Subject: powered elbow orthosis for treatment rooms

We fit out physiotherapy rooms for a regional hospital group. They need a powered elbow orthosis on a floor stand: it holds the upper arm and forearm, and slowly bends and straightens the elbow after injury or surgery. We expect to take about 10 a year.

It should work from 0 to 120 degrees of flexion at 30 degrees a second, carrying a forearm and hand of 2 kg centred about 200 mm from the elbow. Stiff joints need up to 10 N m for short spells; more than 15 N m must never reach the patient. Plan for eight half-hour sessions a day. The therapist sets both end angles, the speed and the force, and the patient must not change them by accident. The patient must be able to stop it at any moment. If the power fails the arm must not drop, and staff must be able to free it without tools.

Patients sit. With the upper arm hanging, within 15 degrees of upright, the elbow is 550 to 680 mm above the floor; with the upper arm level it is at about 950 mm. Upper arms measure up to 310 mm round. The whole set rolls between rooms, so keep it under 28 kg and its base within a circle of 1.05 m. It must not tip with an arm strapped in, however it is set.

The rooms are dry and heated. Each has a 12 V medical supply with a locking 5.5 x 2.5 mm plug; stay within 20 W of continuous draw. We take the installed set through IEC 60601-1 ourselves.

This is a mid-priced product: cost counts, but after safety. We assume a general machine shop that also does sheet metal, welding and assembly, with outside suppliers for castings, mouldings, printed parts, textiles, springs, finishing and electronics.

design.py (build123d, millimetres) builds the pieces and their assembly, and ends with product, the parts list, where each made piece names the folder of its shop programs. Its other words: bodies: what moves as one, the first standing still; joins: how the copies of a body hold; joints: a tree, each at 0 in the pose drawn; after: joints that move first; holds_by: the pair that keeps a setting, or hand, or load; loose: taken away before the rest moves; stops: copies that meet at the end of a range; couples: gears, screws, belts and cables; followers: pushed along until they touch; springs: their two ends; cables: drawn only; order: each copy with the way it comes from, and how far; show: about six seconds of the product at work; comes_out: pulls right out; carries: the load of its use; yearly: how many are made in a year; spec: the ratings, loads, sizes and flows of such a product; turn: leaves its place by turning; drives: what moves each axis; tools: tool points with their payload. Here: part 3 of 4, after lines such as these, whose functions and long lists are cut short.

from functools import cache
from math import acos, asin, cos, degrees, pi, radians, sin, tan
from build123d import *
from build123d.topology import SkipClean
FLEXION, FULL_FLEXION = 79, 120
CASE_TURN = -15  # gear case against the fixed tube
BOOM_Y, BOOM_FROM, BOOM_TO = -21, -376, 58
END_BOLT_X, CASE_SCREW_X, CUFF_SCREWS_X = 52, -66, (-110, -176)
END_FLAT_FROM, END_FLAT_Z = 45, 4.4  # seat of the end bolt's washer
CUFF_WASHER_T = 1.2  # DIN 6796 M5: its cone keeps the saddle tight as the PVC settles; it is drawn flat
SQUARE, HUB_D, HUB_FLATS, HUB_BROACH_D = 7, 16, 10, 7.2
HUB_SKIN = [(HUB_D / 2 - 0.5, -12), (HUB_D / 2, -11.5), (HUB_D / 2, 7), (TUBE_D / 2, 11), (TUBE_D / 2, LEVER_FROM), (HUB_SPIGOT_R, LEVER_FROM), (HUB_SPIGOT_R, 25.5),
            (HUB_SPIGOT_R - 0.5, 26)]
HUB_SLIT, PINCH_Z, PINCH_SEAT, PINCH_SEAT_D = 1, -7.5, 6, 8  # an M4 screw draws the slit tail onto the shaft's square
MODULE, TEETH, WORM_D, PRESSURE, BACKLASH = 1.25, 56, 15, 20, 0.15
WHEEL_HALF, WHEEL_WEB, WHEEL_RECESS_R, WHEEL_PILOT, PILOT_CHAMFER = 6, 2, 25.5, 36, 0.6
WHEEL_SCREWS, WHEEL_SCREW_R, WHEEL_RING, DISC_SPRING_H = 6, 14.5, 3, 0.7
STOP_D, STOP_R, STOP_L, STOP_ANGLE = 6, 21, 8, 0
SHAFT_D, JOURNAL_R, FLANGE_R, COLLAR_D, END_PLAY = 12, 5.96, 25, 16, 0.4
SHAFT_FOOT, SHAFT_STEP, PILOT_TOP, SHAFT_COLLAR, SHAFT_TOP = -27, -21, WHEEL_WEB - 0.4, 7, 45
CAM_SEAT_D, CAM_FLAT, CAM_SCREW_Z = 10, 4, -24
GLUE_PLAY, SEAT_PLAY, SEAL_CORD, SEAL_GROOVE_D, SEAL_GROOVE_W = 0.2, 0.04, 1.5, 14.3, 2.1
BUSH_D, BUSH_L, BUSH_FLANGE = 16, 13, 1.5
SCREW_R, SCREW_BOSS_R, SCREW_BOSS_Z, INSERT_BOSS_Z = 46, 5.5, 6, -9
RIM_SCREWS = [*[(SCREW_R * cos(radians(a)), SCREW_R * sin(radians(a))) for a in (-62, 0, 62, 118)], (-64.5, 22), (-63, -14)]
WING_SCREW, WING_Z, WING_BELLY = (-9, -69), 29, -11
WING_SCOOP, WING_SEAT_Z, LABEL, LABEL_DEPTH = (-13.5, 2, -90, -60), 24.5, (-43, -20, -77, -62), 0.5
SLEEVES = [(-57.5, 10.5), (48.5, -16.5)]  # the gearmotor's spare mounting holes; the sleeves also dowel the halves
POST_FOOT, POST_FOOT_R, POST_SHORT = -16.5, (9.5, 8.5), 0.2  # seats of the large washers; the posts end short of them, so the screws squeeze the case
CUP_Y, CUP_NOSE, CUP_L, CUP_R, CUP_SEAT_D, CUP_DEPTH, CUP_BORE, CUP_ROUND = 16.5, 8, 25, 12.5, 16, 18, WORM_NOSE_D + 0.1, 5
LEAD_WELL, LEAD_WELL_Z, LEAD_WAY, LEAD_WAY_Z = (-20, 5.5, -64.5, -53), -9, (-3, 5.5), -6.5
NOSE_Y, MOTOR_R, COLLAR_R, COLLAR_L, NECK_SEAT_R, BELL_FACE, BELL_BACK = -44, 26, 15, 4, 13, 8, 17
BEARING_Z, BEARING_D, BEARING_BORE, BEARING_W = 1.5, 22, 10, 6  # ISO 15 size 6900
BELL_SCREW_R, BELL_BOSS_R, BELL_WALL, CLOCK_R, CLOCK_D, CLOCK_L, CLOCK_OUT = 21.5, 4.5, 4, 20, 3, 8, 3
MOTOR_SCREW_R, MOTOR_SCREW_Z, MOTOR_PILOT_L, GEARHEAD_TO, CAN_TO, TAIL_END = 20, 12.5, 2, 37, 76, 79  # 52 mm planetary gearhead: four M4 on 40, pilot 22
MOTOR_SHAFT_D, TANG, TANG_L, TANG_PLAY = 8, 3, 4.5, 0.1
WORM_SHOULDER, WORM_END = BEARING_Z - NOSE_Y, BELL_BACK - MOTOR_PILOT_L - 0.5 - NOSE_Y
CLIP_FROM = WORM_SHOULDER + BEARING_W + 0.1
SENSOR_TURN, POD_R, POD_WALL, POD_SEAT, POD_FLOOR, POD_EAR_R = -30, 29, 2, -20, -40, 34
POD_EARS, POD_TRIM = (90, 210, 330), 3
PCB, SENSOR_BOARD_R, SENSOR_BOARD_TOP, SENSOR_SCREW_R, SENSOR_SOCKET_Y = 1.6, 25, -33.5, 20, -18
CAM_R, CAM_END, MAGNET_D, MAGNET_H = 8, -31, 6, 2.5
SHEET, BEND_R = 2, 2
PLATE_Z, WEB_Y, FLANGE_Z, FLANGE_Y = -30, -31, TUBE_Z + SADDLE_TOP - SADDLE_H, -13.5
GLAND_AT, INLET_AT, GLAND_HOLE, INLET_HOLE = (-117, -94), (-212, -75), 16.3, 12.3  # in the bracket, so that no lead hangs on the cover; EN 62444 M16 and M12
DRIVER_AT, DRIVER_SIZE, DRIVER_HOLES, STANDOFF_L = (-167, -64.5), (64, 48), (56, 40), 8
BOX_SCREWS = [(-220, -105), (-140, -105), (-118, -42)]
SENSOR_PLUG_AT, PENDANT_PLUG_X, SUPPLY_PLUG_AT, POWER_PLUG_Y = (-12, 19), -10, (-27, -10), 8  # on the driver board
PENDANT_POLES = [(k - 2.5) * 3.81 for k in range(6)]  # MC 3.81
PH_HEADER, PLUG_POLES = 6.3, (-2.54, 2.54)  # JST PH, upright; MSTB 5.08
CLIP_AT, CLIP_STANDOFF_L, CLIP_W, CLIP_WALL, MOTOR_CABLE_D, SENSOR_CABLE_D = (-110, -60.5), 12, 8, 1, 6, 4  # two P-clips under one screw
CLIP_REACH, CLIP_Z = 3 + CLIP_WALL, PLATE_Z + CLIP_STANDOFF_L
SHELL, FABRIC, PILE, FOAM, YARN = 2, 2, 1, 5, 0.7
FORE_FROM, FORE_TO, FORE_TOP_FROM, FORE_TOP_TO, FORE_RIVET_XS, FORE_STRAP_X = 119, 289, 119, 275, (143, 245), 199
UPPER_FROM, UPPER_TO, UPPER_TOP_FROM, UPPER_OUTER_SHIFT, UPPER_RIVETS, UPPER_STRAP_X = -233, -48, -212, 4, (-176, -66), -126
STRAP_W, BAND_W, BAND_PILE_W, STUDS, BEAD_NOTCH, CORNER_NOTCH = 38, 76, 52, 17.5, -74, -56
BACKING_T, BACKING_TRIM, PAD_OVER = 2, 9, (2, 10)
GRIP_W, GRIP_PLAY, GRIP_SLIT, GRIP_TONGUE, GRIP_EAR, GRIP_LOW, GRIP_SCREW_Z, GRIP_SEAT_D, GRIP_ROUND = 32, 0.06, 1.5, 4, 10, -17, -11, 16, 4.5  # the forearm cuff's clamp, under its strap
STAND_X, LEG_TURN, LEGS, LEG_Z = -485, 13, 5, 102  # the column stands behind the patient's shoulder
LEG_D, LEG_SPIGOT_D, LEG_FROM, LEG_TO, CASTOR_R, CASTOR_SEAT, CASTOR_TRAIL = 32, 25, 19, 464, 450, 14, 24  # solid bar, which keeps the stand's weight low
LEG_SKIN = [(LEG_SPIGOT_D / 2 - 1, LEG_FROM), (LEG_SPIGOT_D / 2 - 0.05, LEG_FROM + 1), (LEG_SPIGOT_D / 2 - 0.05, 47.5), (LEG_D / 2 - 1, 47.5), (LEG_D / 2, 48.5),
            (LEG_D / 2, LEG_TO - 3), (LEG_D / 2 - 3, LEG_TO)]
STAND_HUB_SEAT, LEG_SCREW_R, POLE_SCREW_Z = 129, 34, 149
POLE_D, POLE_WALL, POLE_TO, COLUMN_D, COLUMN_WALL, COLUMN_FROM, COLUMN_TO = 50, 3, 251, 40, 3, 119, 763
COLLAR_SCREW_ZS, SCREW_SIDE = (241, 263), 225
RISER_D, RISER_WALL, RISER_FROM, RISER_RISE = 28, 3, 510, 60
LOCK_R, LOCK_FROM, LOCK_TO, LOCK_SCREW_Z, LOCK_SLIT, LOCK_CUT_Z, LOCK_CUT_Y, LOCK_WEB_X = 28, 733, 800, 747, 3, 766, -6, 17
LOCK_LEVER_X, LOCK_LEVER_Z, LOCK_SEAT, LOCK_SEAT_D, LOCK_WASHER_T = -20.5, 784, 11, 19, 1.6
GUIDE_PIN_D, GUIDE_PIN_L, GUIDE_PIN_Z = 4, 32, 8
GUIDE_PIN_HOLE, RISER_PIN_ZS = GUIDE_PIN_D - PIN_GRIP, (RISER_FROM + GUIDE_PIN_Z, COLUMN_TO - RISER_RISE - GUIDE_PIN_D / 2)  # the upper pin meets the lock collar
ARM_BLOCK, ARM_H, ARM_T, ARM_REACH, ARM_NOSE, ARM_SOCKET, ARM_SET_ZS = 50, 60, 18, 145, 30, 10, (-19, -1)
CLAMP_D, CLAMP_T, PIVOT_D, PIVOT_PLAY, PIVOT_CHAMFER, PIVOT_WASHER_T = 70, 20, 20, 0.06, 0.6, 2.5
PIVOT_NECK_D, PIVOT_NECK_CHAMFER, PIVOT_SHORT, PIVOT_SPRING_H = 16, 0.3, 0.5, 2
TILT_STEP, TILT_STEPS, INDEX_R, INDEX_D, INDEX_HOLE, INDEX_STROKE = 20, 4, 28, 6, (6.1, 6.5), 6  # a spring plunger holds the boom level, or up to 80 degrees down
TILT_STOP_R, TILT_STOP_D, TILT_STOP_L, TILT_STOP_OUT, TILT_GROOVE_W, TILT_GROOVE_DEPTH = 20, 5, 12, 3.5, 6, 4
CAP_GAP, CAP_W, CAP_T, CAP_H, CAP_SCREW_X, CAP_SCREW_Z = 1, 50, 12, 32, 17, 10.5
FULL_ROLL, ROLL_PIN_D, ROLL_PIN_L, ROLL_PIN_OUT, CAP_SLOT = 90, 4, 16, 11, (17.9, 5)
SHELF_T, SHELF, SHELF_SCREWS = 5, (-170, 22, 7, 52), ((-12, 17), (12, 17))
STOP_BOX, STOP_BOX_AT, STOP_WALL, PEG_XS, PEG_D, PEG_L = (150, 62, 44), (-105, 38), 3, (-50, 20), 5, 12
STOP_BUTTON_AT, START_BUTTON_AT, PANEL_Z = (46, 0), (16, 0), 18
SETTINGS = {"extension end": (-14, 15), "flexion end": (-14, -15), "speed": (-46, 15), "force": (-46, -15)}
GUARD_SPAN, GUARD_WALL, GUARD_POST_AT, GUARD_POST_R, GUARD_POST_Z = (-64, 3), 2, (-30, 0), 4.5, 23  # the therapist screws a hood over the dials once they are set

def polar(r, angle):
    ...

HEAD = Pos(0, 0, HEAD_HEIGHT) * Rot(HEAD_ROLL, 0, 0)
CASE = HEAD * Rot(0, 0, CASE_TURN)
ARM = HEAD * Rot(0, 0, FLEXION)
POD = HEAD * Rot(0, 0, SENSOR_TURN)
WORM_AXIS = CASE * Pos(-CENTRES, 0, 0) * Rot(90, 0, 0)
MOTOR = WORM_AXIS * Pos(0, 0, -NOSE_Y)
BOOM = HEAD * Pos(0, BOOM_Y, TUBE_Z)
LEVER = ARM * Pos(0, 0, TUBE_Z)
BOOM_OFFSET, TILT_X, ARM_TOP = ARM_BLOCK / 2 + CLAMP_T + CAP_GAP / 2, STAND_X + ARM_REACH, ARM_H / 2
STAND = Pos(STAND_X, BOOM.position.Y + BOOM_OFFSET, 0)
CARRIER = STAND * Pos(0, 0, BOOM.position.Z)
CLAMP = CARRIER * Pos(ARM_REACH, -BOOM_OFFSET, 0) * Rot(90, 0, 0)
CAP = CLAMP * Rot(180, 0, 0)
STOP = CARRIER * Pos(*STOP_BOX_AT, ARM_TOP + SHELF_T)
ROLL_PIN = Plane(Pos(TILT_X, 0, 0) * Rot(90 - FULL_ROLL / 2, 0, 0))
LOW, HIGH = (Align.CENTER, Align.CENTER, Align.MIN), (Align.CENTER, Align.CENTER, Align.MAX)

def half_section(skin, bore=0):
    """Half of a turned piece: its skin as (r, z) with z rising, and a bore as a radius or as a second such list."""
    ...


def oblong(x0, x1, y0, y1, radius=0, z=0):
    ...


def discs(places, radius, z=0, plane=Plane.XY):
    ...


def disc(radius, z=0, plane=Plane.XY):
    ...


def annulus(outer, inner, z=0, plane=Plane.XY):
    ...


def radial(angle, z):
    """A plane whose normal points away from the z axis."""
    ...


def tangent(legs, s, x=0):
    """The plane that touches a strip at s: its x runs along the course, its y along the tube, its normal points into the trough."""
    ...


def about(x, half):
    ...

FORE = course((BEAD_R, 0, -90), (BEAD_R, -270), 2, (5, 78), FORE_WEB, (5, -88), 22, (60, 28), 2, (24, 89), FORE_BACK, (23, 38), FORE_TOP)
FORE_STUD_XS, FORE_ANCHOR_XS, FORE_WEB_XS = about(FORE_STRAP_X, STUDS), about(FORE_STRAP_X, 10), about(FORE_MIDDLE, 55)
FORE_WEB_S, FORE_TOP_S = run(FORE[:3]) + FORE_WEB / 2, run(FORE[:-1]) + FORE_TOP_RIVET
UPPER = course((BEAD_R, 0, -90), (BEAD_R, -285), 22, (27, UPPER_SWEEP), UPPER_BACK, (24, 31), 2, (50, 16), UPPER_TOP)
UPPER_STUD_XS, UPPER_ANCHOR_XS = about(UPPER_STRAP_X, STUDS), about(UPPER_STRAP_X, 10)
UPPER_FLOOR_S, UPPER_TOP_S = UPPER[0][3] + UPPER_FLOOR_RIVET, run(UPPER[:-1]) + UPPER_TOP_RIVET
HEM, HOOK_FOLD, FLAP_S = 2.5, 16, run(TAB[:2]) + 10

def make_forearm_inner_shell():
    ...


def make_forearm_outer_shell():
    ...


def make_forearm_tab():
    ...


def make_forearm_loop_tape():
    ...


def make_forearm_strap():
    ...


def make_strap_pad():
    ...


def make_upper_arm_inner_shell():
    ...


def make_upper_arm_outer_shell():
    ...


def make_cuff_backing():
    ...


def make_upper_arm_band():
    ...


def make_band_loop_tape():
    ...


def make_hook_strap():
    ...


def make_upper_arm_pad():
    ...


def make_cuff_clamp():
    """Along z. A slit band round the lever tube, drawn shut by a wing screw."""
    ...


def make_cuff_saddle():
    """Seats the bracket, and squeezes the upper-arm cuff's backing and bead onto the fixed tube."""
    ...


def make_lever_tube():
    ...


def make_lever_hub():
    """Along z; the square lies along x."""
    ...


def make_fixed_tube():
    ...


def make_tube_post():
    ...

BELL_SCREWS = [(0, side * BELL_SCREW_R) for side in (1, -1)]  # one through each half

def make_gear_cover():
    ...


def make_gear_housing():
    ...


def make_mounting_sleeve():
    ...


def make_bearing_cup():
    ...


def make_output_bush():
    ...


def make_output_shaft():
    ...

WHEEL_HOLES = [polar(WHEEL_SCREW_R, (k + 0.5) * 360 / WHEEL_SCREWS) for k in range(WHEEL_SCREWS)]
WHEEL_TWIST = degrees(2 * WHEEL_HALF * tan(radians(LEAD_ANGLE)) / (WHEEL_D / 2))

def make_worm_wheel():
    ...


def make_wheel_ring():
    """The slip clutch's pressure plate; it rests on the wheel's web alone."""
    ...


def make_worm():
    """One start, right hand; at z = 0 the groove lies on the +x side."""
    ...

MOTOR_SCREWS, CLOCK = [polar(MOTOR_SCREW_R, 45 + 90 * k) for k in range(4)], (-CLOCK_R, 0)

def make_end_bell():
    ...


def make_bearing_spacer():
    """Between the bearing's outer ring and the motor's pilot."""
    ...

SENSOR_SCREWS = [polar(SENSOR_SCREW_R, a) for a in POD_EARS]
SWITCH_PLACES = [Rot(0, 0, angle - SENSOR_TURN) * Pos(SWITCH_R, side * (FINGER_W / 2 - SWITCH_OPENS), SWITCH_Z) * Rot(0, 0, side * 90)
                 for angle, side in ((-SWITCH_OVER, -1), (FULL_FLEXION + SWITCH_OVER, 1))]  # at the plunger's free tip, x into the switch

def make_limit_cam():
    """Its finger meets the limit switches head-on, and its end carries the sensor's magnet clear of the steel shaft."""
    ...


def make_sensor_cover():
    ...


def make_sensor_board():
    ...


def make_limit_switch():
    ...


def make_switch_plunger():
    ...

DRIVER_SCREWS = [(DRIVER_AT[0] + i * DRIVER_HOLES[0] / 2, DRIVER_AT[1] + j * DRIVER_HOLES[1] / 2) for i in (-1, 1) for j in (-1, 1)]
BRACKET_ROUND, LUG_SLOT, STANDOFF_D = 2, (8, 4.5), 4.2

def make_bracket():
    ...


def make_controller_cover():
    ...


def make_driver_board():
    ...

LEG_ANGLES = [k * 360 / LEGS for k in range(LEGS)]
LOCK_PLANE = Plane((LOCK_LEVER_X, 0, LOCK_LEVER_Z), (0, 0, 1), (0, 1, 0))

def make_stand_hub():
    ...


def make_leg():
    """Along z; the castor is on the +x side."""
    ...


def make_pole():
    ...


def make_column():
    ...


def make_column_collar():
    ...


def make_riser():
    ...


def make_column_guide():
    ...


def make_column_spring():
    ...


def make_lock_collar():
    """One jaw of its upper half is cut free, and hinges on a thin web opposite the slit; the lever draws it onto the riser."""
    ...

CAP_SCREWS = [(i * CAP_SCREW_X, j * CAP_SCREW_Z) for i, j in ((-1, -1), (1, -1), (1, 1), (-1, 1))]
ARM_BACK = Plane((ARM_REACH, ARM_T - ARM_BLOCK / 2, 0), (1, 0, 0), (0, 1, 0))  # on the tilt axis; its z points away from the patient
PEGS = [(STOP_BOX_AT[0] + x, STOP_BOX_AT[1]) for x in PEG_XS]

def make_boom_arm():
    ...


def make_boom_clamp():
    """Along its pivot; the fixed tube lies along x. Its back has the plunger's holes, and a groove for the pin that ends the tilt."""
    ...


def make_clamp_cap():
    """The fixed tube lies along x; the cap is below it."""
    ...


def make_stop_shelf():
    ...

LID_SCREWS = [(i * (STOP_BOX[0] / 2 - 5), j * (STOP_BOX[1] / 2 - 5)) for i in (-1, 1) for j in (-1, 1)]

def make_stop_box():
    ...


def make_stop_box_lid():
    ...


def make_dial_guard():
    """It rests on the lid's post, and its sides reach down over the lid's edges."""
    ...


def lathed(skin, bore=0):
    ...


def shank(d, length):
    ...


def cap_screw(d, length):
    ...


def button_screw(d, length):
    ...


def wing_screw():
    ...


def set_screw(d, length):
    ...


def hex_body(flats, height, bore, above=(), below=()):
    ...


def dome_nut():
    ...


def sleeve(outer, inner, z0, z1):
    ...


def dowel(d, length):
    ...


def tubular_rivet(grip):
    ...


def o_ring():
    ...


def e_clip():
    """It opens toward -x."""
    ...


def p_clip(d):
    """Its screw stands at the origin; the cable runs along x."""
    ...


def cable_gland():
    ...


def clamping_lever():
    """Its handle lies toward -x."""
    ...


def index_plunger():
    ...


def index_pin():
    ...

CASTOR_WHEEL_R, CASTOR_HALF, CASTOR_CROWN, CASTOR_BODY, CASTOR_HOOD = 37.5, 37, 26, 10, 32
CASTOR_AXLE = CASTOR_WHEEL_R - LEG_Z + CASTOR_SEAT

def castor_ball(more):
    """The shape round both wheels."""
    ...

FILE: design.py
def castor_body():
    """The stem's shoulder is at z = 0; the wheels trail toward +x."""
    with BuildPart() as body:
        with Locations((CASTOR_TRAIL, 0, CASTOR_AXLE)):
            add(castor_ball(4))
            Box(100, 2 * CASTOR_HOOD, 50, align=LOW, mode=Mode.INTERSECT)
            add(castor_ball(1), mode=Mode.SUBTRACT)
        extrude(oblong(CASTOR_TRAIL + CASTOR_WHEEL_R - 5, CASTOR_TRAIL + CASTOR_WHEEL_R + 12, -7, 7, 3, CASTOR_AXLE + 10), 4)
        extrude(discs([(CASTOR_TRAIL, CASTOR_AXLE)], CASTOR_WHEEL_R - 6, plane=Plane.XZ), CASTOR_BODY, both=True)
        revolve(half_section([(CASTOR_BODY - 0.5, CASTOR_AXLE), (CASTOR_BODY - 0.5, -4), (8, -4), (8, 0), (5, 0), (5, 14), (4, 15)]), Axis.Z)
        extrude(discs([(CASTOR_TRAIL, CASTOR_AXLE)], 4.1, plane=Plane.XZ), CASTOR_HALF, both=True, mode=Mode.SUBTRACT)
    return body.part


def castor_wheels():
    with BuildPart() as wheels:
        add(castor_ball(0))
        extrude(annulus(2 * CASTOR_WHEEL_R, 4, plane=Plane.XZ), CASTOR_BODY + 0.5, both=True, mode=Mode.SUBTRACT)
    return wheels.part


def gearmotor_case():
    pilot, joint = BEARING_D / 2 - 0.02, GEARHEAD_TO
    with BuildPart() as case:
        revolve(half_section([(pilot, BELL_BACK - MOTOR_PILOT_L), (pilot, BELL_BACK), (MOTOR_R - 0.5, BELL_BACK), (MOTOR_R, BELL_BACK + 0.5), (MOTOR_R, joint - 0.5),
                              (MOTOR_R - 0.5, joint), (MOTOR_R, joint + 0.5), (MOTOR_R, CAN_TO - 2), (MOTOR_R - 2, CAN_TO), (8, CAN_TO), (8, TAIL_END)]), Axis.Z)
        extrude(disc(MOTOR_SHAFT_D / 2 + 0.05), GEARHEAD_TO - 5, mode=Mode.SUBTRACT)
        extrude(discs(MOTOR_SCREWS, 2, BELL_BACK), 8, mode=Mode.SUBTRACT)
    return case.part


def gearmotor_output():
    root = WORM_END + NOSE_Y + 0.3
    with BuildPart() as shaft:
        extrude(disc(MOTOR_SHAFT_D / 2, root - TANG_L), GEARHEAD_TO - 5.1 - root + TANG_L)
        for side in (1, -1):
            extrude(oblong(*about(0, MOTOR_SHAFT_D), side * (TANG - TANG_PLAY) / 2, side * MOTOR_SHAFT_D, z=root), -TANG_L, mode=Mode.SUBTRACT)
    return shaft.part


POT_LUGS, POT_FLAT, KNOB_LIFT = (-5, 0, 5), 1.5, STOP_WALL + 4.3


def pot_body():
    """The panel's underside is at z = 0."""
    with BuildPart() as pot:
        revolve(half_section([(8.5, -9), (8.5, 0), (5, 0), (5, 7)], [(0, -5), (3.05, -5), (3.05, 7)]), Axis.Z)
        extrude(oblong(-12, -5, -7.5, 7.5, z=-3), -1.5)
    return pot.part


def pot_shaft():
    with BuildPart() as shaft:
        extrude(disc(3, -4.9), 22.9)
        extrude(oblong(-4, -POT_FLAT, -4, 4, z=9), 10, mode=Mode.SUBTRACT)
    return shaft.part


def setting_knob():
    with BuildPart() as knob:
        revolve(half_section([(9.5, KNOB_LIFT), (9.5, KNOB_LIFT + 2), (7.5, KNOB_LIFT + 3), (7, 20), (6, 21)]), Axis.Z)
        extrude(oblong(5, 9, -0.8, 0.8, z=KNOB_LIFT), 12)
        add(pot_shaft(), mode=Mode.SUBTRACT)
    return knob.part


def suppressor():
    with BuildPart() as block:
        extrude(oblong(-5, 5, -4.5, 4.5, 1), 8)
    return block.part


def power_plug():
    """What stands out of its header, toward +x."""
    with BuildPart() as plug:
        extrude(oblong(0, 10, *about(0, 5.1)), 15)
        extrude(discs([(5, y) for y in PLUG_POLES], 1.9, 15), -2.5, mode=Mode.SUBTRACT)
    return plug.part


def pendant_plug():
    """What stands out of its header, toward +x."""
    with BuildPart() as plug:
        extrude(oblong(0, 8.5, *about(0, 11.8)), 11)
        extrude(discs([(4.5, y) for y in PENDANT_POLES], 1.4, 11), -2, mode=Mode.SUBTRACT)
    return plug.part


def signal_plug(poles):
    """What stands out of its header, toward +z."""
    with BuildPart() as plug:
        Box(2 * poles + 1.8, 4.5, 2.5, align=LOW)
    return plug.part


def riveted(legs, s, x, outside, inward=False):
    """Where a rivet stands whose head lies so far off a strip's middle."""
    return Location(tangent(legs, s, x)) * (Pos(0, 0, outside) if inward else Pos(0, 0, -outside) * Rot(180, 0, 0))


def between(frame, a, b):
    """A place at a whose z points to b."""
    return frame * Location(Plane(a, z_dir=Vector(b) - Vector(a)))


FLIP = Rot(180, 0, 0)
MESH = (180 + CASE_TURN - FLEXION) % (360 / TEETH) * TEETH  # turns the worm's groove onto the wheel's tooth
ROTOR = WORM_AXIS * Rot(0, 0, MESH)
SPINDLE = ROTOR * Pos(0, 0, -NOSE_Y)
LEG_FRAMES = [STAND * Rot(0, 0, LEG_TURN + a) * Pos(0, 0, LEG_Z) for a in LEG_ANGLES]
CASTORS = [frame * Pos(CASTOR_R, 0, -CASTOR_SEAT) * Rot(0, 0, 90 - LEG_TURN - a) for frame, a in zip(LEG_FRAMES, LEG_ANGLES)]
FOOT = STAND * Rot(0, 0, LEG_TURN)
LID = STOP * Pos(0, 0, STOP_BOX[2])
POTS = [LID * Pos(x, y) for x, y in SETTINGS.values()]
STOP_END = STOP * Pos(-STOP_BOX[0] / 2, 0, PANEL_Z) * Rot(0, -90, 0)
GLAND, INLET = (HEAD * Pos(x, y, PLATE_Z) * FLIP for x, y in (GLAND_AT, INLET_AT))
LOCK = STAND * Location(LOCK_PLANE.offset(LOCK_SEAT))
PIVOT = CARRIER * Location(ARM_BACK)
INDEX = PIVOT * Pos(-INDEX_R, 0)
DRIVER = HEAD * Pos(*DRIVER_AT, PLATE_Z + STANDOFF_L)
SWITCH_FRAMES = [POD * place for place in SWITCH_PLACES]
CLIPS = HEAD * Pos(*CLIP_AT, CLIP_Z)
GRIP = LEVER * Pos(FORE_STRAP_X, 0, GRIP_SCREW_Z) * Rot(90, 0, 0)
PINCH = LEVER * Rot(0, 90, 0) * Location(radial(90, PINCH_Z).offset(PINCH_SEAT))
SUPPRESSOR_AT = (-0.5, -58.5, LEAD_WELL_Z)
POWER_PLUGS = [DRIVER * Pos(DRIVER_SIZE[0] / 2 + 1, side * POWER_PLUG_Y, PCB) for side in (-1, 1)]  # stop button, motor
SENSOR_PLUGS = [DRIVER * Pos(*SENSOR_PLUG_AT, PCB + PH_HEADER), POD * Pos(0, SENSOR_SOCKET_Y - 5, SENSOR_BOARD_TOP + 2.8) * Rot(90, 0, 0)]
PENDANT_PLUG = DRIVER * Pos(PENDANT_PLUG_X, -DRIVER_SIZE[1] / 2 - 1, PCB) * Rot(0, 0, -90)

SUPPLY_PLUG = DRIVER * Pos(*SUPPLY_PLUG_AT, PCB + PH_HEADER) * Rot(0, 0, 90)
CONNECTOR_L = 27
CONNECTORS = [between(HEAD, (-78, 29, 7), (-75.5, 14, -4)), between(HEAD, (-107, 14, 7), (-107, 2, -17))]

if __name__ == "__main__":
    m3x6, m3x8, m4x10, m4x12 = cap_screw(3, 6), cap_screw(3, 8), cap_screw(4, 10), cap_screw(4, 12)
    m8x8, m8x10, m8x12 = (set_screw(8, length) for length in (8, 10, 12))
    m3_insert, m4_insert, m3_washer, m6_washer = sleeve(4, 3, -4, 0), sleeve(5, 4, -6, 0), sleeve(7, 3.2, 0, 0.5), sleeve(12, 6.4, 0, 1.6)
    rivet_4, rivet_7, rivet_10 = (tubular_rivet(2 * SHELL + more) for more in (0, FABRIC + PILE, FABRIC + GRIP_TONGUE))
    rivet_6, rivet_9 = (tubular_rivet(2 * SHELL + BACKING_T + more) for more in (0, FABRIC + PILE))
    gland, gland_nut, panel_nut = cable_gland(), hex_body(19, 5, 16), hex_body(15, 3, 12)
    leg, body, wheels, guide_pin, peg = make_leg(), castor_body(), castor_wheels(), dowel(GUIDE_PIN_D, GUIDE_PIN_L), dowel(PEG_D, PEG_L)
    bush, post, mounting_sleeve = make_output_bush(), make_tube_post(), make_mounting_sleeve()
    pot, shaft, knob, pot_nut = pot_body(), pot_shaft(), setting_knob(), hex_body(13, 2, 10)
    switch, plunger = make_limit_switch(), make_switch_plunger()
    wheel_screw, disc_spring, m5x20 = button_screw(4, 10), sleeve(12, 4.2, 0, DISC_SPRING_H), cap_screw(5, 20)
    shelf_screw, cuff_washer = button_screw(5, 16), sleeve(11, 5.3, 0, CUFF_WASHER_T)
    standoff, connector = sleeve(STANDOFF_D, 3, 0, STANDOFF_L), lathed([(2.6, 0), (3.6, 2), (3.6, CONNECTOR_L - 2), (2.6, CONNECTOR_L)])
    on_top = 1.5 * SHELL
    assembly = Compound(children=[
        FOOT * make_stand_hub(),  # Stand hub-1
        *[frame * Rot(0, 90, 0) * leg for frame in LEG_FRAMES],  # Leg
        *[frame * Pos(LEG_SCREW_R, 0, -LEG_SKIN[1][0] - 12) * FLIP * m8x12 for frame in LEG_FRAMES],  # Leg screw
        *[frame * body for frame in CASTORS],  # Castor body
        *[frame * Pos(CASTOR_TRAIL, 0, CASTOR_AXLE) * wheels for frame in CASTORS],  # Castor wheels
        STAND * make_pole(),  # Pole-1
        FOOT * Location(radial(SCREW_SIDE, POLE_SCREW_Z).offset(POLE_D / 2 + 10)) * m8x10,  # Pole screw-1
        STAND * make_column(),  # Column-1
        FOOT * make_column_collar(),  # Column collar-1
        *[FOOT * Location(radial(SCREW_SIDE, z).offset(d / 2 + 10)) * m8x10 for z, d in zip(COLLAR_SCREW_ZS, (POLE_D, COLUMN_D))],  # Collar screw
        STAND * Pos(0, 0, COLUMN_FROM) * make_column_spring(),  # Column spring-1
        STAND * make_riser(),  # Riser-1
        STAND * Pos(0, 0, RISER_FROM) * make_column_guide(),  # Column guide-1
        *[STAND * Location(radial(90, z).offset(-GUIDE_PIN_L / 2)) * guide_pin for z in RISER_PIN_ZS],  # Guide pin
        STAND * make_lock_collar(),  # Lock collar-1
        STAND * Location(radial(0, LOCK_SCREW_Z).offset(COLUMN_D / 2 + 8)) * m8x8,  # Lock screw-1
        LOCK * sleeve(16, 8.4, 0, LOCK_WASHER_T),  # Lock washer-1
        LOCK * Pos(0, 0, LOCK_WASHER_T) * clamping_lever(),  # Height lever-1
        CARRIER * make_boom_arm(),  # Boom arm-1
        *[CARRIER * Location(radial(180, z).offset(RISER_D / 2 + 10)) * m8x10 for z in ARM_SET_ZS],  # Column screw
        PIVOT * Pos(TILT_STOP_R, 0, -ARM_T - TILT_STOP_OUT) * dowel(TILT_STOP_D, TILT_STOP_L),  # Tilt stop pin-1
        INDEX * index_plunger(),  # Index plunger-1
        INDEX * index_pin(),  # Index pin-1
        CLAMP * make_boom_clamp(),  # Boom clamp-1
        PIVOT * sleeve(31.5, 16.3, 0, PIVOT_SPRING_H),  # Pivot spring-1
        PIVOT * Pos(0, 0, PIVOT_SPRING_H) * sleeve(30, 10.5, 0, PIVOT_WASHER_T),  # Pivot washer-1
        PIVOT * Pos(0, 0, PIVOT_SPRING_H + PIVOT_WASHER_T) * cap_screw(10, 20),  # Pivot screw-1
        CAP * make_clamp_cap(),  # Clamp cap-1
        *[CAP * Pos(x, y, -CAP_GAP / 2 - CAP_T) * FLIP * m5x20 for x, y in CAP_SCREWS],  # Clamp screw
        CARRIER * Pos(0, 0, ARM_TOP) * make_stop_shelf(),  # Stop shelf-1
        *[CARRIER * Pos(x, y, ARM_TOP + SHELF_T) * shelf_screw for x, y in SHELF_SCREWS],  # Shelf screw
        *[CARRIER * Pos(x, y, ARM_TOP) * peg for x, y in PEGS],  # Shelf peg
        STOP * make_stop_box(),  # Stop box-1
        *[LID * Pos(x, y) * m3_insert for x, y in LID_SCREWS],  # Lid insert
        LID * make_stop_box_lid(),  # Stop box lid-1
        *[LID * Pos(x, y, STOP_WALL) * m3x8 for x, y in LID_SCREWS],  # Lid screw
        LID * Pos(*STOP_BUTTON_AT, STOP_WALL) * lathed([(10, -40), (10, -14), (11, -14), (11, 0), (14.5, 0), (14.5, 9), (9, 9), (9, 15), (20, 17), (20, 23), (16, 26.5), (8, 28)]),  # Stop button-1
        LID * Pos(*STOP_BUTTON_AT, -6) * hex_body(26, 6, 22),  # Stop button nut-1
        LID * Pos(*START_BUTTON_AT, STOP_WALL) * lathed([(5, -20), (5, -10), (6, -10), (6, 0), (8.5, 0), (8, 2.5), (4.5, 2.5), (4.5, 5), (3.5, 6)]),  # Start button-1
        LID * Pos(*START_BUTTON_AT, -3) * panel_nut,  # Panel nut-1
        *[frame * pot for frame in POTS],  # Setting pot
        *[frame * shaft for frame in POTS],  # Pot shaft
        *[frame * Pos(0, 0, STOP_WALL) * pot_nut for frame in POTS],  # Pot nut
        *[frame * knob for frame in POTS],  # Setting knob
        LID * Pos(*GUARD_POST_AT, GUARD_POST_Z) * m4_insert,  # Guard insert-1
        LID * make_dial_guard(),  # Dial guard-1
        LID * Pos(*GUARD_POST_AT, GUARD_POST_Z + GUARD_WALL) * lathed([*shank(4, 8), (4, 0), (4, 6), (7.5, 6), (8, 6.5), (8, 9), (7.5, 9.5)]),  # Guard screw-1
        STOP_END * gland,  # Cable gland-1
        STOP_END * Pos(0, 0, -STOP_WALL - 5) * gland_nut,  # Gland nut-1
        BOOM * make_fixed_tube(),  # Fixed tube-1
        BOOM * Location(ROLL_PIN.offset(ROLL_PIN_OUT - ROLL_PIN_L)) * dowel(ROLL_PIN_D, ROLL_PIN_L),  # Roll stop pin-1
        *[HEAD * Pos(x, BOOM_Y) * post for x in (END_BOLT_X, CASE_SCREW_X)],  # Tube post
        BOOM * Pos(END_BOLT_X, 0, END_FLAT_Z + 1.6) * hex_body(10, 4, 0, below=shank(6, 70)),  # End bolt-1
        BOOM * Pos(END_BOLT_X, 0, END_FLAT_Z) * m6_washer,  # End washer-1
        HEAD * Pos(END_BOLT_X, BOOM_Y, POST_FOOT) * sleeve(17, 6.4, -3, 0),  # Nut washer-1
        HEAD * Pos(END_BOLT_X, BOOM_Y, POST_FOOT - 3) * FLIP * hex_body(10, 5.2, 6, [(4.7, 5.2), (4, 7)]),  # End nut-1
        HEAD * Pos(CASE_SCREW_X, BOOM_Y, POST_FOOT) * sleeve(15, 5.3, -1.2, 0),  # Case washer-1
        HEAD * Pos(CASE_SCREW_X, BOOM_Y, POST_FOOT - 1.2) * FLIP * cap_screw(5, 55),  # Case screw-1
        CASE * make_gear_housing(),  # Gear housing-1
        CASE * make_gear_cover(),  # Gear cover-1
        *[CASE * Pos(x, y) * m4_insert for x, y in (*RIM_SCREWS, WING_SCREW)],  # Rim insert
        *[CASE * Pos(x, y, SCREW_BOSS_Z) * m4x12 for x, y in RIM_SCREWS],  # Rim screw
        CASE * Pos(*WING_SCREW, WING_SEAT_Z) * cap_screw(4, 30),  # Wing screw-1
        *[CASE * Pos(x, y) * mounting_sleeve for x, y in SLEEVES],  # Mounting sleeve
        HEAD * Pos(0, 0, -WHEEL_HALF) * FLIP * bush,  # Output bush-1
        HEAD * Pos(0, 0, SHAFT_COLLAR + END_PLAY) * bush,  # Output bush-2
        HEAD * Pos(0, 0, SHAFT_COLLAR + END_PLAY + BUSH_L + SEAL_GROOVE_W / 2) * o_ring(),  # Shaft seal-1
        WORM_AXIS * Pos(0, 0, -CUP_Y) * FLIP * make_bearing_cup(),  # Bearing cup-1
        CASE * Pos(*SUPPRESSOR_AT) * suppressor(),  # Suppressor-1
        *[frame * connector for frame in CONNECTORS],  # Lead connector
        MOTOR * make_end_bell(),  # End bell-1
        MOTOR * Pos(*CLOCK, BELL_FACE - CLOCK_OUT) * dowel(CLOCK_D, CLOCK_L),  # Motor dowel-1
        *[MOTOR * Pos(x, y, BELL_FACE - BELL_WALL) * FLIP * m4x12 for x, y in BELL_SCREWS],  # Bell screw
        MOTOR * Pos(0, 0, BEARING_Z) * sleeve(BEARING_D, 14, 0, BEARING_W),  # Bearing outer ring-1
        MOTOR * Pos(0, 0, BEARING_Z + BEARING_W) * make_bearing_spacer(),  # Bearing spacer-1
        MOTOR * gearmotor_case(),  # Motor case-1
        *[MOTOR * Pos(x, y, MOTOR_SCREW_Z) * FLIP * m4x10 for x, y in MOTOR_SCREWS],  # Motor screw
        SPINDLE * gearmotor_output(),  # Motor output-1
        SPINDLE * Pos(0, 0, BEARING_Z) * sleeve(13.8, BEARING_BORE, 0, BEARING_W),  # Bearing inner ring-1
        ROTOR * make_worm(),  # Worm-1
        ROTOR * Pos(0, 0, CLIP_FROM) * e_clip(),  # Worm clip-1
        ARM * make_output_shaft(),  # Output shaft-1
        ARM * make_worm_wheel(),  # Worm wheel-1
        ARM * Pos(0, 0, WHEEL_WEB) * make_wheel_ring(),  # Wheel ring-1
        *[ARM * Pos(x, y, WHEEL_WEB + WHEEL_RING) * disc_spring for x, y in WHEEL_HOLES],  # Clutch spring
        *[ARM * Pos(x, y, WHEEL_WEB + WHEEL_RING + DISC_SPRING_H) * wheel_screw for x, y in WHEEL_HOLES],  # Wheel screw
        ARM * Pos(*polar(STOP_R, STOP_ANGLE), -WHEEL_WEB - 0.3 - STOP_L) * dowel(STOP_D, STOP_L),  # Stop pin-1
        ARM * make_limit_cam(),  # Limit cam-1
        ARM * Location(radial(180, CAM_SCREW_Z).offset(CAM_R - 1)) * m3x8,  # Cam screw-1
        ARM * Pos(0, 0, CAM_END) * sleeve(MAGNET_D, 0, 0, MAGNET_H),  # Sensor magnet-1
        *[POD * Pos(*polar(POD_EAR_R, a), POD_SEAT) * FLIP * m3_insert for a in POD_EARS],  # Pod insert
        POD * make_sensor_cover(),  # Sensor cover-1
        *[POD * Pos(*polar(POD_EAR_R, a), POD_SEAT - 3.5) * m3_washer for a in POD_EARS],  # Pod washer
        *[POD * Pos(*polar(POD_EAR_R, a), POD_SEAT - 3.5) * FLIP * m3x8 for a in POD_EARS],  # Pod screw
        *[POD * Pos(x, y, SENSOR_BOARD_TOP - PCB) * m3_insert for x, y in SENSOR_SCREWS],  # Board insert
        POD * Pos(0, 0, SENSOR_BOARD_TOP - PCB) * make_sensor_board(),  # Sensor board-1
        *[POD * Pos(x, y, SENSOR_BOARD_TOP) * m3x6 for x, y in SENSOR_SCREWS],  # Sensor screw
        *[frame * switch for frame in SWITCH_FRAMES],  # Limit switch
        *[frame * plunger for frame in SWITCH_FRAMES],  # Switch plunger
        HEAD * make_bracket(),  # Bracket-1
        BOOM * make_cuff_saddle(),  # Cuff saddle-1
        *[HEAD * Pos(x, BOOM_Y, FLANGE_Z - SHEET - CUFF_WASHER_T) * cuff_washer for x in CUFF_SCREWS_X],  # Cuff washer
        *[HEAD * Pos(x, BOOM_Y, FLANGE_Z - SHEET - CUFF_WASHER_T) * FLIP * m5x20 for x in CUFF_SCREWS_X],  # Cuff screw
        HEAD * Pos(*CLIP_AT, PLATE_Z) * sleeve(STANDOFF_D, 3, 0, CLIP_STANDOFF_L),  # Clip standoff-1
        CLIPS * p_clip(MOTOR_CABLE_D),  # Motor cable clip-1
        CLIPS * Pos(0, 0, 2 * CLIP_WALL) * Rot(0, 0, 180) * p_clip(SENSOR_CABLE_D),  # Sensor cable clip-1
        CLIPS * Pos(0, 0, 4 * CLIP_WALL) * m3x8,  # Clip screw-1
        *[HEAD * Pos(x, y, PLATE_Z) * standoff for x, y in DRIVER_SCREWS],  # Standoff
        DRIVER * make_driver_board(),  # Driver board-1
        *[HEAD * Pos(x, y, PLATE_Z + STANDOFF_L + PCB) * m3x6 for x, y in DRIVER_SCREWS],  # Driver screw
        *[frame * power_plug() for frame in POWER_PLUGS],  # Power plug
        *[frame * signal_plug(6) for frame in SENSOR_PLUGS],  # Sensor plug
        PENDANT_PLUG * pendant_plug(),  # Pendant plug-1
        SUPPLY_PLUG * signal_plug(2),  # Supply plug-1
        HEAD * make_controller_cover(),  # Controller cover-1
        *[HEAD * Pos(x, y, PLATE_Z + SHEET) * FLIP * m3_insert for x, y in BOX_SCREWS],  # Cover insert
        *[HEAD * Pos(x, y, PLATE_Z) * FLIP * m3x6 for x, y in BOX_SCREWS],  # Cover screw
        GLAND * gland,  # Cable gland-2
        GLAND * Pos(0, 0, -SHEET - 5) * gland_nut,  # Gland nut-2
        INLET * lathed([(4.5, -15), (4.5, -9), (6, -9), (6, 0), (7.5, 0), (7.5, 2)], [(0, -8), (2.85, -8), (2.85, 2)]),  # Power inlet-1
        INLET * Pos(0, 0, -SHEET - 3) * panel_nut,  # Panel nut-2
        BOOM * make_upper_arm_inner_shell(),  # Upper-arm inner shell-1
        BOOM * make_upper_arm_outer_shell(),  # Upper-arm outer shell-1
        BOOM * make_cuff_backing(),  # Cuff backing-1
        BOOM * make_upper_arm_band(),  # Upper-arm band-1
        BOOM * make_band_loop_tape(),  # Band loop tape-1
        BOOM * make_hook_strap(),  # Hook strap-1
        BOOM * make_upper_arm_pad(),  # Upper-arm pad-1
        *[BOOM * riveted(UPPER, UPPER_TOP_S, x, on_top) * rivet_4 for x in UPPER_RIVETS[1:]],  # Short rivet
        *[BOOM * riveted(UPPER, UPPER_TOP_S, x, on_top) * rivet_6 for x in UPPER_RIVETS[:1]],  # Backing rivet
        *[BOOM * riveted(UPPER, UPPER_FLOOR_S, x, SHELL / 2 + BACKING_T + FABRIC, True) * rivet_6 for x in UPPER_ANCHOR_XS],  # Backing rivet
        *[BOOM * riveted(UPPER, UPPER_TOP_S, x, on_top + FABRIC + PILE) * rivet_9 for x in UPPER_STUD_XS],  # Band rivet
        LEVER * Rot(0, 90, 0) * make_lever_hub(),  # Lever hub-1
        PINCH * button_screw(4, 12),  # Pinch screw-1
        LEVER * make_lever_tube(),  # Lever tube-1
        LEVER * Pos(0, 0, HUB_FLATS / 2) * m6_washer,  # Hub washer-1
        LEVER * Pos(0, 0, HUB_FLATS / 2 + 1.6) * dome_nut(),  # Hub nut-1
        LEVER * make_forearm_inner_shell(),  # Forearm inner shell-1
        LEVER * make_forearm_outer_shell(),  # Forearm outer shell-1
        GRIP * Pos(0, -GRIP_SCREW_Z, 0) * Rot(0, -90, 0) * make_cuff_clamp(),  # Cuff clamp-1
        GRIP * Pos(0, 0, GRIP_EAR) * wing_screw(),  # Thumb screw-1
        LEVER * make_forearm_tab(),  # Forearm tab-1
        LEVER * make_forearm_loop_tape(),  # Forearm loop tape-1
        LEVER * make_forearm_strap(),  # Forearm strap-1
        LEVER * make_strap_pad(),  # Strap pad-1
        *[LEVER * riveted(FORE, FORE_TOP_S, x, on_top) * rivet_4 for x in FORE_RIVET_XS],  # Short rivet
        *[LEVER * riveted(FORE, FORE_WEB_S, x, SHELL / 2, True) * rivet_4 for x in FORE_WEB_XS],  # Short rivet
        *[LEVER * riveted(FORE, FORE_WEB_S, x, SHELL / 2 + FABRIC, True) * rivet_10 for x in FORE_ANCHOR_XS],  # Strap rivet
        *[LEVER * riveted(FORE, FORE_TOP_S, x, on_top + FABRIC + PILE) * rivet_7 for x in FORE_STUD_XS],  # Long rivet
    ])


def point(frame, *xyz):
    return [round(v, 3) for v in (frame * Pos(*xyz)).position]


def way(frame, *xyz):
    return [round(v, 6) for v in ((frame * Pos(*xyz)).position - frame.position).normalized()]


def copies(name, *numbers):
    return [f"{name}-{n}" for n in (range(1, numbers[0] + 1) if len(numbers) == 1 else range(numbers[0], numbers[1] + 1))]


def made(name, material, finish, **more):
    return {name: {"folder": name.lower().replace(" ", "_").replace("-", "_"), "material": material, "finish": finish, **more}}


def bought(name, what, **more):
    return {name: {"bought": what, **more}}


def thread(male, d, pitch, start, end):
    return {"male": male, "d": d, "pitch": pitch, "from": list(start), "to": list(end)}


def axial(male, d, pitch, z0, z1):
    return [thread(male, d, pitch, (0, 0, z0), (0, 0, z1))]


def put(names, frame, xyz, travel, **more):
    return {"put": [names] if isinstance(names, str) else names, "from": way(frame, *xyz), "travel": travel, **more}


def each(name, frames, xyz, travel):
    return [put(f"{name}-{k + 1}", frame, xyz, travel) for k, frame in enumerate(frames)]


def group(name, first, *steps):
    return {"group": name, "steps": [{"put": [first] if isinstance(first, str) else first}, *steps]}


def draped(name):
    return {"put": [name], "in_place": "threaded"}


def fitted(steps):
    return [name for step in steps for name in step.get("put") or fitted(step["steps"]) if not name.startswith("@")]


def hem(x, length, radius):
    """Places (s, x) round the free end of a strap."""
    edge = [(length, STRAP_W / 2 - HEM), *[(HEM + radius - ds, STRAP_W / 2 - HEM - radius + dx) for dx, ds in (polar(radius, a) for a in (0, 45, 90))]]
    return [*[(s, x - y) for s, y in edge], *[(s, x + y) for s, y in edge[::-1]]]


def cable(d, finish, *stations, on="head"):
    """Through points (frame, x, y, z) of one body, or of a body each; each is left midway between its two steps, or in the direction given after it."""
    points = [Vector(point(*s[:4])) for s in stations]
    steps = [(b - a).normalized() for a, b in zip(points, points[1:])]
    means = [(before + after).normalized() for before, after in zip(steps[:1] + steps, steps + steps[-1:])]
    ways = [way(s[0], *s[4]) if len(s) > 4 else [round(v, 4) for v in mean] for s, mean in zip(stations, means)]
    bodies = [on] * len(points) if isinstance(on, str) else on
    return {"d": d, "finish": finish, "through": [[body, list(p), w] for body, p, w in zip(bodies, points, ways)]}


def seam(frame, body, legs, finish, *corners):
    """A row of stitches on the outside of a strap, through places (s, x) of it."""
    places = [corners[0]]
    for (s0, x0), (s1, x1) in zip(corners, corners[1:]):
        steps = int(abs(s1 - s0) // 8) + 1
        places += [(s0 + (s1 - s0) * k / steps, x0 + (x1 - x0) * k / steps) for k in range(1, steps + 1)]
    return cable(YARN, finish, *[(frame * Location(tangent(legs, s, x)), 0, 0, -(FABRIC + YARN) / 2) for s, x in places], on=body)


UP, DOWN, OUT, BACK, REAR, FRONT, WORLD = (0, 0, 1), (0, 0, -1), (1, 0, 0), (-1, 0, 0), (0, 1, 0), (0, -1, 0), Location()
WHITE, CASE_GREY, BLACK_CLOTH, STEEL, BLACK_PAINT = "#f1f1ee plastic", "#5a636b plastic", "#23272b fabric", "stainless steel", "black paint"
BLACK_ANODISED = "#1d2127 anodised"
MOTOR_UNIT = "DC gear motor 52 mm, 12 V, 7:1, 330 rpm unloaded, 0.3 N m at 1.2 A continuous, with thermal protector and tang shaft"
POT_UNIT = "potentiometer 10 k linear, 300 degrees, bush M10x0.75, 6 mm D shaft"
CASTOR_UNIT = "twin-wheel castor 75 mm with hood and brake, stem M10x15"
INDEX_UNIT = "spring index plunger M12x1.5 with a hardened 6 mm pin, stroke 6"
SWITCH_UNIT = "limit switch, sealed, long stroke, D2HW size, 30 V 0.1 A, normally closed"
FORE_TOP_FRAME, FORE_WEB_FRAME = LEVER * Location(tangent(FORE, FORE_TOP_S)), LEVER * Location(tangent(FORE, FORE_WEB_S))
UPPER_TOP_FRAME, UPPER_FLOOR_FRAME = BOOM * Location(tangent(UPPER, UPPER_TOP_S)), BOOM * Location(tangent(UPPER, UPPER_FLOOR_S))
INSERTS = [("Lid insert", 4, "Stop box-1"), ("Rim insert", 7, "Gear housing-1"), ("Pod insert", 3, "Gear housing-1"), ("Board insert", 3, "Sensor cover-1"),
           ("Cover insert", 3, "Controller cover-1"), ("Guard insert", 1, "Stop box lid-1")]
CUFF_STOP, LOWEST = HUB_SKIN[3][1] - FORE_FROM, round(LOCK_TO - BOOM.position.Z + ARM_TOP, 2)
PLUNGERS = ("extension plunger", "flexion plunger")
RED, BLUE, GREY, BLACK, PALE = "#d8485a plastic", "#6fa8cc plastic", "#59626c plastic", "black plastic", "#b9bba8 plastic"
SLEEVE_FORK, STOP_SPLIT, BOX_SPLIT = (HEAD, -92, 13.5, 10), (STOP_END, 0, 0, -8), (GLAND, 0, 0, -8)
WHITE_YARN, GREY_YARN = "#dfe2e0 fabric", "#737c82 fabric"
SIDE = FOOT * Rot(0, 0, SCREW_SIDE)
RIVET = dict(material="aluminium", finish="aluminium", grams=0.5, set=True)

BASE = ["Stand hub-1", *[name for part in ("Leg", "Leg screw", "Castor body", "Castor wheels") for name in copies(part, LEGS)], "Pole-1", "Pole screw-1",
        "Column-1", "Column collar-1", *copies("Collar screw", 2), "Column spring-1", "Lock collar-1", "Lock screw-1", "Lock washer-1", "Height lever-1"]
MOVING = {
    "carrier": ["Riser-1", "Column guide-1", "Boom arm-1", "Tilt stop pin-1", "Index plunger-1", "Stop shelf-1",
                *[name for part in ("Guide pin", "Column screw", "Shelf screw", "Shelf peg") for name in copies(part, 2)]],
    "index pin": ["Index pin-1"],
    "boom clamp": ["Boom clamp-1", "Pivot spring-1", "Pivot washer-1", "Pivot screw-1", "Clamp cap-1", *copies("Clamp screw", 4)],
    "upper-arm cuff": ["Upper-arm inner shell-1", "Upper-arm outer shell-1", "Cuff backing-1", "Upper-arm band-1", "Band loop tape-1", "Hook strap-1", "Upper-arm pad-1",
                       "Short rivet-1", *copies("Backing rivet", 3), *copies("Band rivet", 2)],
    "lever": ["Output shaft-1", "Worm wheel-1", "Wheel ring-1", *copies("Clutch spring", WHEEL_SCREWS), *copies("Wheel screw", WHEEL_SCREWS), "Stop pin-1", "Limit cam-1",
              "Cam screw-1", "Sensor magnet-1", "Lever hub-1", "Pinch screw-1", "Lever tube-1", "Hub washer-1", "Hub nut-1"],
    "forearm cuff": ["Forearm inner shell-1", "Forearm outer shell-1", "Forearm tab-1", "Forearm loop tape-1", "Forearm strap-1", "Strap pad-1",
                     "Cuff clamp-1", "Thumb screw-1", *copies("Short rivet", 2, 5), *copies("Strap rivet", 2), *copies("Long rivet", 2)],
    "armature": ["Motor output-1", "Bearing inner ring-1", "Worm-1", "Worm clip-1"],
    "extension plunger": ["Switch plunger-1"],
    "flexion plunger": ["Switch plunger-2"],
    "pendant": ["Stop box-1", "Stop box lid-1", *[name for part in ("Lid insert", "Lid screw", "Setting pot", "Pot nut") for name in copies(part, 4)], "Stop button-1",
                "Stop button nut-1", "Start button-1", "Panel nut-1", "Cable gland-1", "Gland nut-1", "Guard insert-1", "Dial guard-1", "Guard screw-1"],
    **{f"{name} dial": [f"Pot shaft-{k}", f"Setting knob-{k}"] for k, name in enumerate(SETTINGS, 1)},
}
ORDER = [
    {"put": ["Stand hub-1"]},
    *each("Leg", LEG_FRAMES, OUT, 35), put(copies("Leg screw", LEGS), WORLD, DOWN, 18),
    *[put([f"Castor body-{k}", f"Castor wheels-{k}"], WORLD, DOWN, 20) for k in range(1, LEGS + 1)],
    put("Pole-1", WORLD, UP, 40), put("Pole screw-1", SIDE, OUT, 12), put("Column collar-1", WORLD, UP, 25), put("Column-1", WORLD, UP, 185),
    put(copies("Collar screw", 2), SIDE, OUT, 18), put("Column spring-1", WORLD, UP, 650),
    group("riser", "Riser-1", put("Column guide-1", WORLD, DOWN, 20), put(copies("Guide pin", 2), WORLD, REAR, 34)), put("@riser", WORLD, UP, 280),
    put("Lock collar-1", WORLD, UP, 315), put("Lock screw-1", WORLD, OUT, 12), put("Lock washer-1", WORLD, REAR, 18), put("Height lever-1", WORLD, REAR, 46),
    group("boom arm", "Boom arm-1", put("Tilt stop pin-1", WORLD, FRONT, 10), put("Boom clamp-1", WORLD, FRONT, 22), put("Pivot spring-1", WORLD, REAR, 5),
          put("Pivot washer-1", WORLD, REAR, 5), put("Pivot screw-1", WORLD, REAR, 22), put(["Index plunger-1", "Index pin-1"], WORLD, REAR, 25)),
    put("@boom arm", WORLD, UP, 42), put(copies("Column screw", 2), WORLD, BACK, 15),
    group("shelf", "Stop shelf-1", put(copies("Shelf peg", 2), WORLD, UP, 8)), put("@shelf", WORLD, UP, 10), put(copies("Shelf screw", 2), WORLD, UP, 18),

    group("stop lid", "Stop box lid-1", put("Guard insert-1", STOP, UP, 8), put(["Stop button-1", "Start button-1"], STOP, UP, 45), put(["Stop button nut-1", "Panel nut-1"], STOP, DOWN, 42),
          *[put([f"Setting pot-{k}", f"Pot shaft-{k}"], STOP, DOWN, 20) for k in range(1, 5)], put(copies("Pot nut", 4), STOP, UP, 18), put(copies("Setting knob", 4), STOP, UP, 14)),
    group("pendant", "Stop box-1", put(copies("Lid insert", 4), STOP, UP, 6), put("Cable gland-1", STOP_END, UP, 10), put("Gland nut-1", STOP_END, DOWN, 8),
          put("@stop lid", STOP, UP, 45), put(copies("Lid screw", 4), STOP, UP, 10), put("Dial guard-1", STOP, UP, 25), put("Guard screw-1", STOP, UP, 10)),
    group("worm", "Worm-1", put(["Bearing outer ring-1", "Bearing inner ring-1"], MOTOR, UP, 16), put("Worm clip-1", ROTOR, OUT, 12)),
    group("motor", "End bell-1", put("Motor dowel-1", MOTOR, DOWN, 10), put("@worm", MOTOR, UP, 95), put("Bearing spacer-1", MOTOR, UP, 12),
          put(["Motor case-1", "Motor output-1"], MOTOR, UP, 10), put(copies("Motor screw", 4), MOTOR, DOWN, 16), put("Bearing cup-1", MOTOR, DOWN, 18)),
    group("wheel", "Output shaft-1", put("Stop pin-1", HEAD, DOWN, 8), put("Worm wheel-1", HEAD, UP, 55), put("Wheel ring-1", HEAD, UP, 48),
          put(copies("Clutch spring", WHEEL_SCREWS), HEAD, UP, 6), put(copies("Wheel screw", WHEEL_SCREWS), HEAD, UP, 12)),
    group("cover", "Gear cover-1", put("Shaft seal-1", HEAD, DOWN, 25), put("Output bush-2", HEAD, DOWN, 22), put(copies("Mounting sleeve", 2), HEAD, UP, 25)),
    group("cam", "Limit cam-1", put("Sensor magnet-1", HEAD, DOWN, 5)),
    group("sensor board", "Sensor board-1", *[put([f"Limit switch-{k}", f"Switch plunger-{k}"], HEAD, UP, 10) for k in (1, 2)]),
    group("sensor", "Sensor cover-1", put(copies("Board insert", 3), HEAD, UP, 22), put("@sensor board", HEAD, UP, 18), put(copies("Sensor screw", 3), HEAD, UP, 22),
          put("Sensor plug-2", POD, FRONT, 10)),
    group("gearmotor", "Gear housing-1", put(copies("Rim insert", 7), HEAD, UP, 8), put(copies("Pod insert", 3), HEAD, DOWN, 8), put("Output bush-1", HEAD, UP, 22),
          put("Suppressor-1", HEAD, UP, 12),
          put("@motor", HEAD, UP, 30), put("@wheel", HEAD, UP, 45, lead=round(360 / WHEEL_TWIST * 2 * WHEEL_HALF), at=point(HEAD, 0, 0, 0)), put("@cover", HEAD, UP, 48),
          put([*copies("Rim screw", 6), "Wing screw-1"], HEAD, UP, 38), put(copies("Bell screw", 2), MOTOR, DOWN, 14),
          put("@cam", HEAD, DOWN, 10), put("Cam screw-1", ARM, BACK, 10), put("@sensor", HEAD, DOWN, 15), put(copies("Pod washer", 3), HEAD, DOWN, 5),
          put(copies("Pod screw", 3), HEAD, DOWN, 12), put(copies("Tube post", 2), HEAD, UP, 35)),
    group("upper-arm cuff", "Upper-arm inner shell-1", put("Cuff backing-1", BOOM, BACK, 140), put("Upper-arm outer shell-1", UPPER_TOP_FRAME, (-1, 0, -1), 30),
          put(["Short rivet-1", "Backing rivet-1"], UPPER_TOP_FRAME, DOWN, 8),
          draped("Upper-arm band-1"), draped("Band loop tape-1"), put(copies("Band rivet", 2), UPPER_TOP_FRAME, DOWN, 12),
          draped("Hook strap-1"), put(copies("Backing rivet", 2, 3), UPPER_FLOOR_FRAME, UP, 8), put("Upper-arm pad-1", BOOM, OUT, 145)),
    group("controller cover", "Controller cover-1", put(copies("Cover insert", 3), HEAD, DOWN, 6)),
    group("controller", "Bracket-1", put([*copies("Standoff", 4), "Clip standoff-1"], HEAD, DOWN, 14), put(["Cable gland-2", "Power inlet-1"], HEAD, DOWN, 18),
          put(["Gland nut-2", "Panel nut-2"], HEAD, UP, 14), put("Driver board-1", HEAD, UP, 60),
          put(copies("Driver screw", 4), HEAD, UP, 10), put(copies("Power plug", 2), HEAD, OUT, 10), put("Pendant plug-1", HEAD, FRONT, 10),
          put(["Sensor plug-1", "Supply plug-1"], HEAD, UP, 10),
          put("Motor cable clip-1", HEAD, UP, 15), put("Sensor cable clip-1", HEAD, UP, 15), put("Clip screw-1", HEAD, UP, 12),
          put("@controller cover", HEAD, UP, 60), put(copies("Cover screw", 3), HEAD, DOWN, 8)),
    group("lever", "Lever hub-1", put("Lever tube-1", LEVER, OUT, 15), put("Pinch screw-1", PINCH, UP, 14)),
    group("forearm cuff", "Forearm inner shell-1", put("Forearm outer shell-1", LEVER, OUT, 175), put(copies("Short rivet", 2, 3), FORE_TOP_FRAME, DOWN, 8),
          put(copies("Short rivet", 4, 5), FORE_WEB_FRAME, UP, 8),
          put("Cuff clamp-1", FORE_WEB_FRAME, BACK, 35), put("Thumb screw-1", GRIP, UP, 22),
          draped("Forearm tab-1"), draped("Forearm loop tape-1"), put(copies("Long rivet", 2), FORE_TOP_FRAME, DOWN, 10),
          draped("Forearm strap-1"), put(copies("Strap rivet", 2), FORE_WEB_FRAME, UP, 12), draped("Strap pad-1")),
    group("head", "Fixed tube-1", put("@gearmotor", HEAD, DOWN, 12), put("End washer-1", HEAD, UP, 8), put("End bolt-1", HEAD, UP, 75),
          put(["Nut washer-1", "Case washer-1"], HEAD, DOWN, 20), put("End nut-1", HEAD, DOWN, 16), put("Case screw-1", HEAD, DOWN, 58),
          put("@upper-arm cuff", BOOM, BACK, 335), put("Roll stop pin-1", BOOM * Location(ROLL_PIN), UP, 12),
          put("Cuff saddle-1", HEAD, DOWN, 10), put("@controller", HEAD, DOWN, 60),
          put(copies("Cuff washer", 2), HEAD, DOWN, 6), put(copies("Cuff screw", 2), HEAD, DOWN, 22)),
    put("@head", WORLD, FRONT, 20), put("Clamp cap-1", WORLD, FRONT, 15), put(copies("Clamp screw", 4), WORLD, FRONT, 22), put("@pendant", WORLD, UP, 10),
    put("@lever", HEAD, UP, 22), put("Hub washer-1", HEAD, UP, 10), put("Hub nut-1", HEAD, UP, 9), put("@forearm cuff", LEVER, OUT, 165),
    put(copies("Lead connector", 2), HEAD, REAR, 30),
]

product = {
    "name": "Powered elbow orthosis",
    "yearly": 10,
    # The gearmotor's, the end bell's and the clutch's screws, the case screw, the hub's nut and screw, the pivot screw, the castors' stems and all set screws go in with medium thread lock.
    # Worm, wheel, clutch, bushes and the tilt's pivot are packed with a synthetic worm-gear grease that is safe on bronze and plastics.
    "pieces": {
        **made("Stand hub", "mild steel S235", BLACK_PAINT),
        **made("Leg", "mild steel S235", BLACK_PAINT),
        **made("Pole", "mild steel S235", BLACK_PAINT),
        **made("Column", "mild steel S235", "#8d8672 paint"),
        **made("Column guide", "acetal (POM)", "black plastic"),
        **made("Column collar", "aluminium 6061-T6", BLACK_ANODISED),
        **made("Column spring", "spring steel", "steel"),
        **made("Riser", "stainless steel 304", STEEL),
        **made("Lock collar", "aluminium 6061-T6", BLACK_ANODISED),
        **made("Boom arm", "aluminium 6061-T6", BLACK_ANODISED),
        **made("Boom clamp", "free-cutting steel 11SMnPb30", "nickel"),
        **made("Clamp cap", "aluminium 6061-T6", BLACK_ANODISED),
        **made("Stop shelf", "mild steel S235", BLACK_PAINT),
        **made("Stop box", "PA12", "#b9bcbc plastic"),
        **made("Stop box lid", "PA12", "yellow plastic"),
        **made("Dial guard", "PA12", "#b9bcbc plastic"),
        **made("Fixed tube", "alloy steel 42CrMo4", "nickel"),  # quenched and tempered as sold, about 30 HRC: it carries head and arm as the stand's boom
        **made("Cuff saddle", "aluminium 6061-T6", "aluminium"),
        **made("Tube post", "stainless steel 303", STEEL),
        **made("Gear housing", "PA12", CASE_GREY),
        **made("Gear cover", "PA12", CASE_GREY),
        **made("Mounting sleeve", "stainless steel 303", STEEL),
        **made("Output bush", "phosphor bronze", "bronze"),
        **made("Bearing cup", "acetal (POM)", "black plastic"),
        **made("End bell", "aluminium 6061-T6", "aluminium"),
        **made("Bearing spacer", "aluminium 6061-T6", "aluminium"),
        **made("Worm", "steel C45", "steel"),
        **made("Output shaft", "alloy steel 42CrMo4", "steel"),
        **made("Worm wheel", "phosphor bronze", "bronze"),
        **made("Wheel ring", "steel C45", "steel"),
        **made("Limit cam", "PA12", "black plastic"),
        **made("Sensor cover", "PA12", CASE_GREY),
        **made("Sensor board", "FR4", "green plastic"),
        **made("Bracket", "steel DC01", "#a4aaa8 paint"),
        **made("Driver board", "FR4", "green plastic"),
        **made("Controller cover", "PA12", CASE_GREY),
        **made("Upper-arm inner shell", "PVC", WHITE),
        **made("Upper-arm outer shell", "PVC", WHITE),
        **made("Cuff backing", "mild steel S235", BLACK_PAINT),
        **made("Upper-arm band", "fabric", "#343a40 fabric"),
        **made("Band loop tape", "fabric", BLACK_CLOTH),
        **made("Hook strap", "fabric", "#343a40 fabric"),
        **made("Upper-arm pad", "foam", "#343a40 foam"),
        **made("Lever hub", "stainless steel 304", STEEL),
        **made("Lever tube", "stainless steel 304", STEEL),
        **made("Forearm inner shell", "PVC", WHITE),
        **made("Forearm outer shell", "PVC", WHITE),
        **made("Cuff clamp", "aluminium 6061-T6", "aluminium"),
        **made("Forearm tab", "fabric", "#343a40 fabric"),
        **made("Forearm loop tape", "fabric", BLACK_CLOTH),
        **made("Forearm strap", "fabric", "#414a50 fabric"),
        **made("Strap pad", "fabric", "#c3c5c6 fabric"),
        **bought("Castor body", CASTOR_UNIT, material="PA6", finish="black plastic", grams=125, threads=axial(True, 10, 1.5, 0, 15)),
        **bought("Castor wheels", CASTOR_UNIT, material="PA6", finish="black plastic", grams=110),
        **bought("Leg screw", "ISO4026 M8x12"),
        **{name: {"bought": "ISO4026 M8x10"} for name in ("Pole screw", "Collar screw", "Column screw")},
        **bought("Lock screw", "ISO4026 M8x8"),
        **bought("Guide pin", "ISO2338 4x32"),
        **bought("Lock washer", "ISO7089 M8"),
        **bought("Height lever", "adjustable clamping lever 78 mm, M8x32", material="zinc", finish=BLACK_PAINT, grams=120, threads=axial(True, 8, 1.25, 0, -32)),
        **bought("Tilt stop pin", "ISO2338 5x12"),
        **bought("Index plunger", INDEX_UNIT, material="steel", finish="blackened steel", grams=18, threads=axial(True, 12, 1.5, 0, -17)),
        **bought("Index pin", INDEX_UNIT, material="steel", finish="black plastic", grams=14),
        **bought("Pivot spring", "disc spring DIN 2093 A 31.5, 31.5 x 16.3 x 1.75, 2.45 high when free", material="spring steel", finish="blackened steel",
                 grams=7.8),  # its rim lies on the arm; drawn flat
        **bought("Pivot washer", "large washer ISO 7093 10.5 x 30 x 2.5", material="stainless steel 304", finish=STEEL, grams=12),
        **bought("Pivot screw", "ISO4762 M10x20"),
        **bought("Clamp screw", "ISO4762 M5x20"),
        **bought("Roll stop pin", "ISO2338 4x16"),
        **bought("Shelf screw", "ISO7380 M5x16"),
        **bought("Shelf peg", "ISO2338 5x12"),
        **{name: {"bought": "INSERT M3x4"} for name in ("Lid insert", "Pod insert", "Board insert", "Cover insert")},
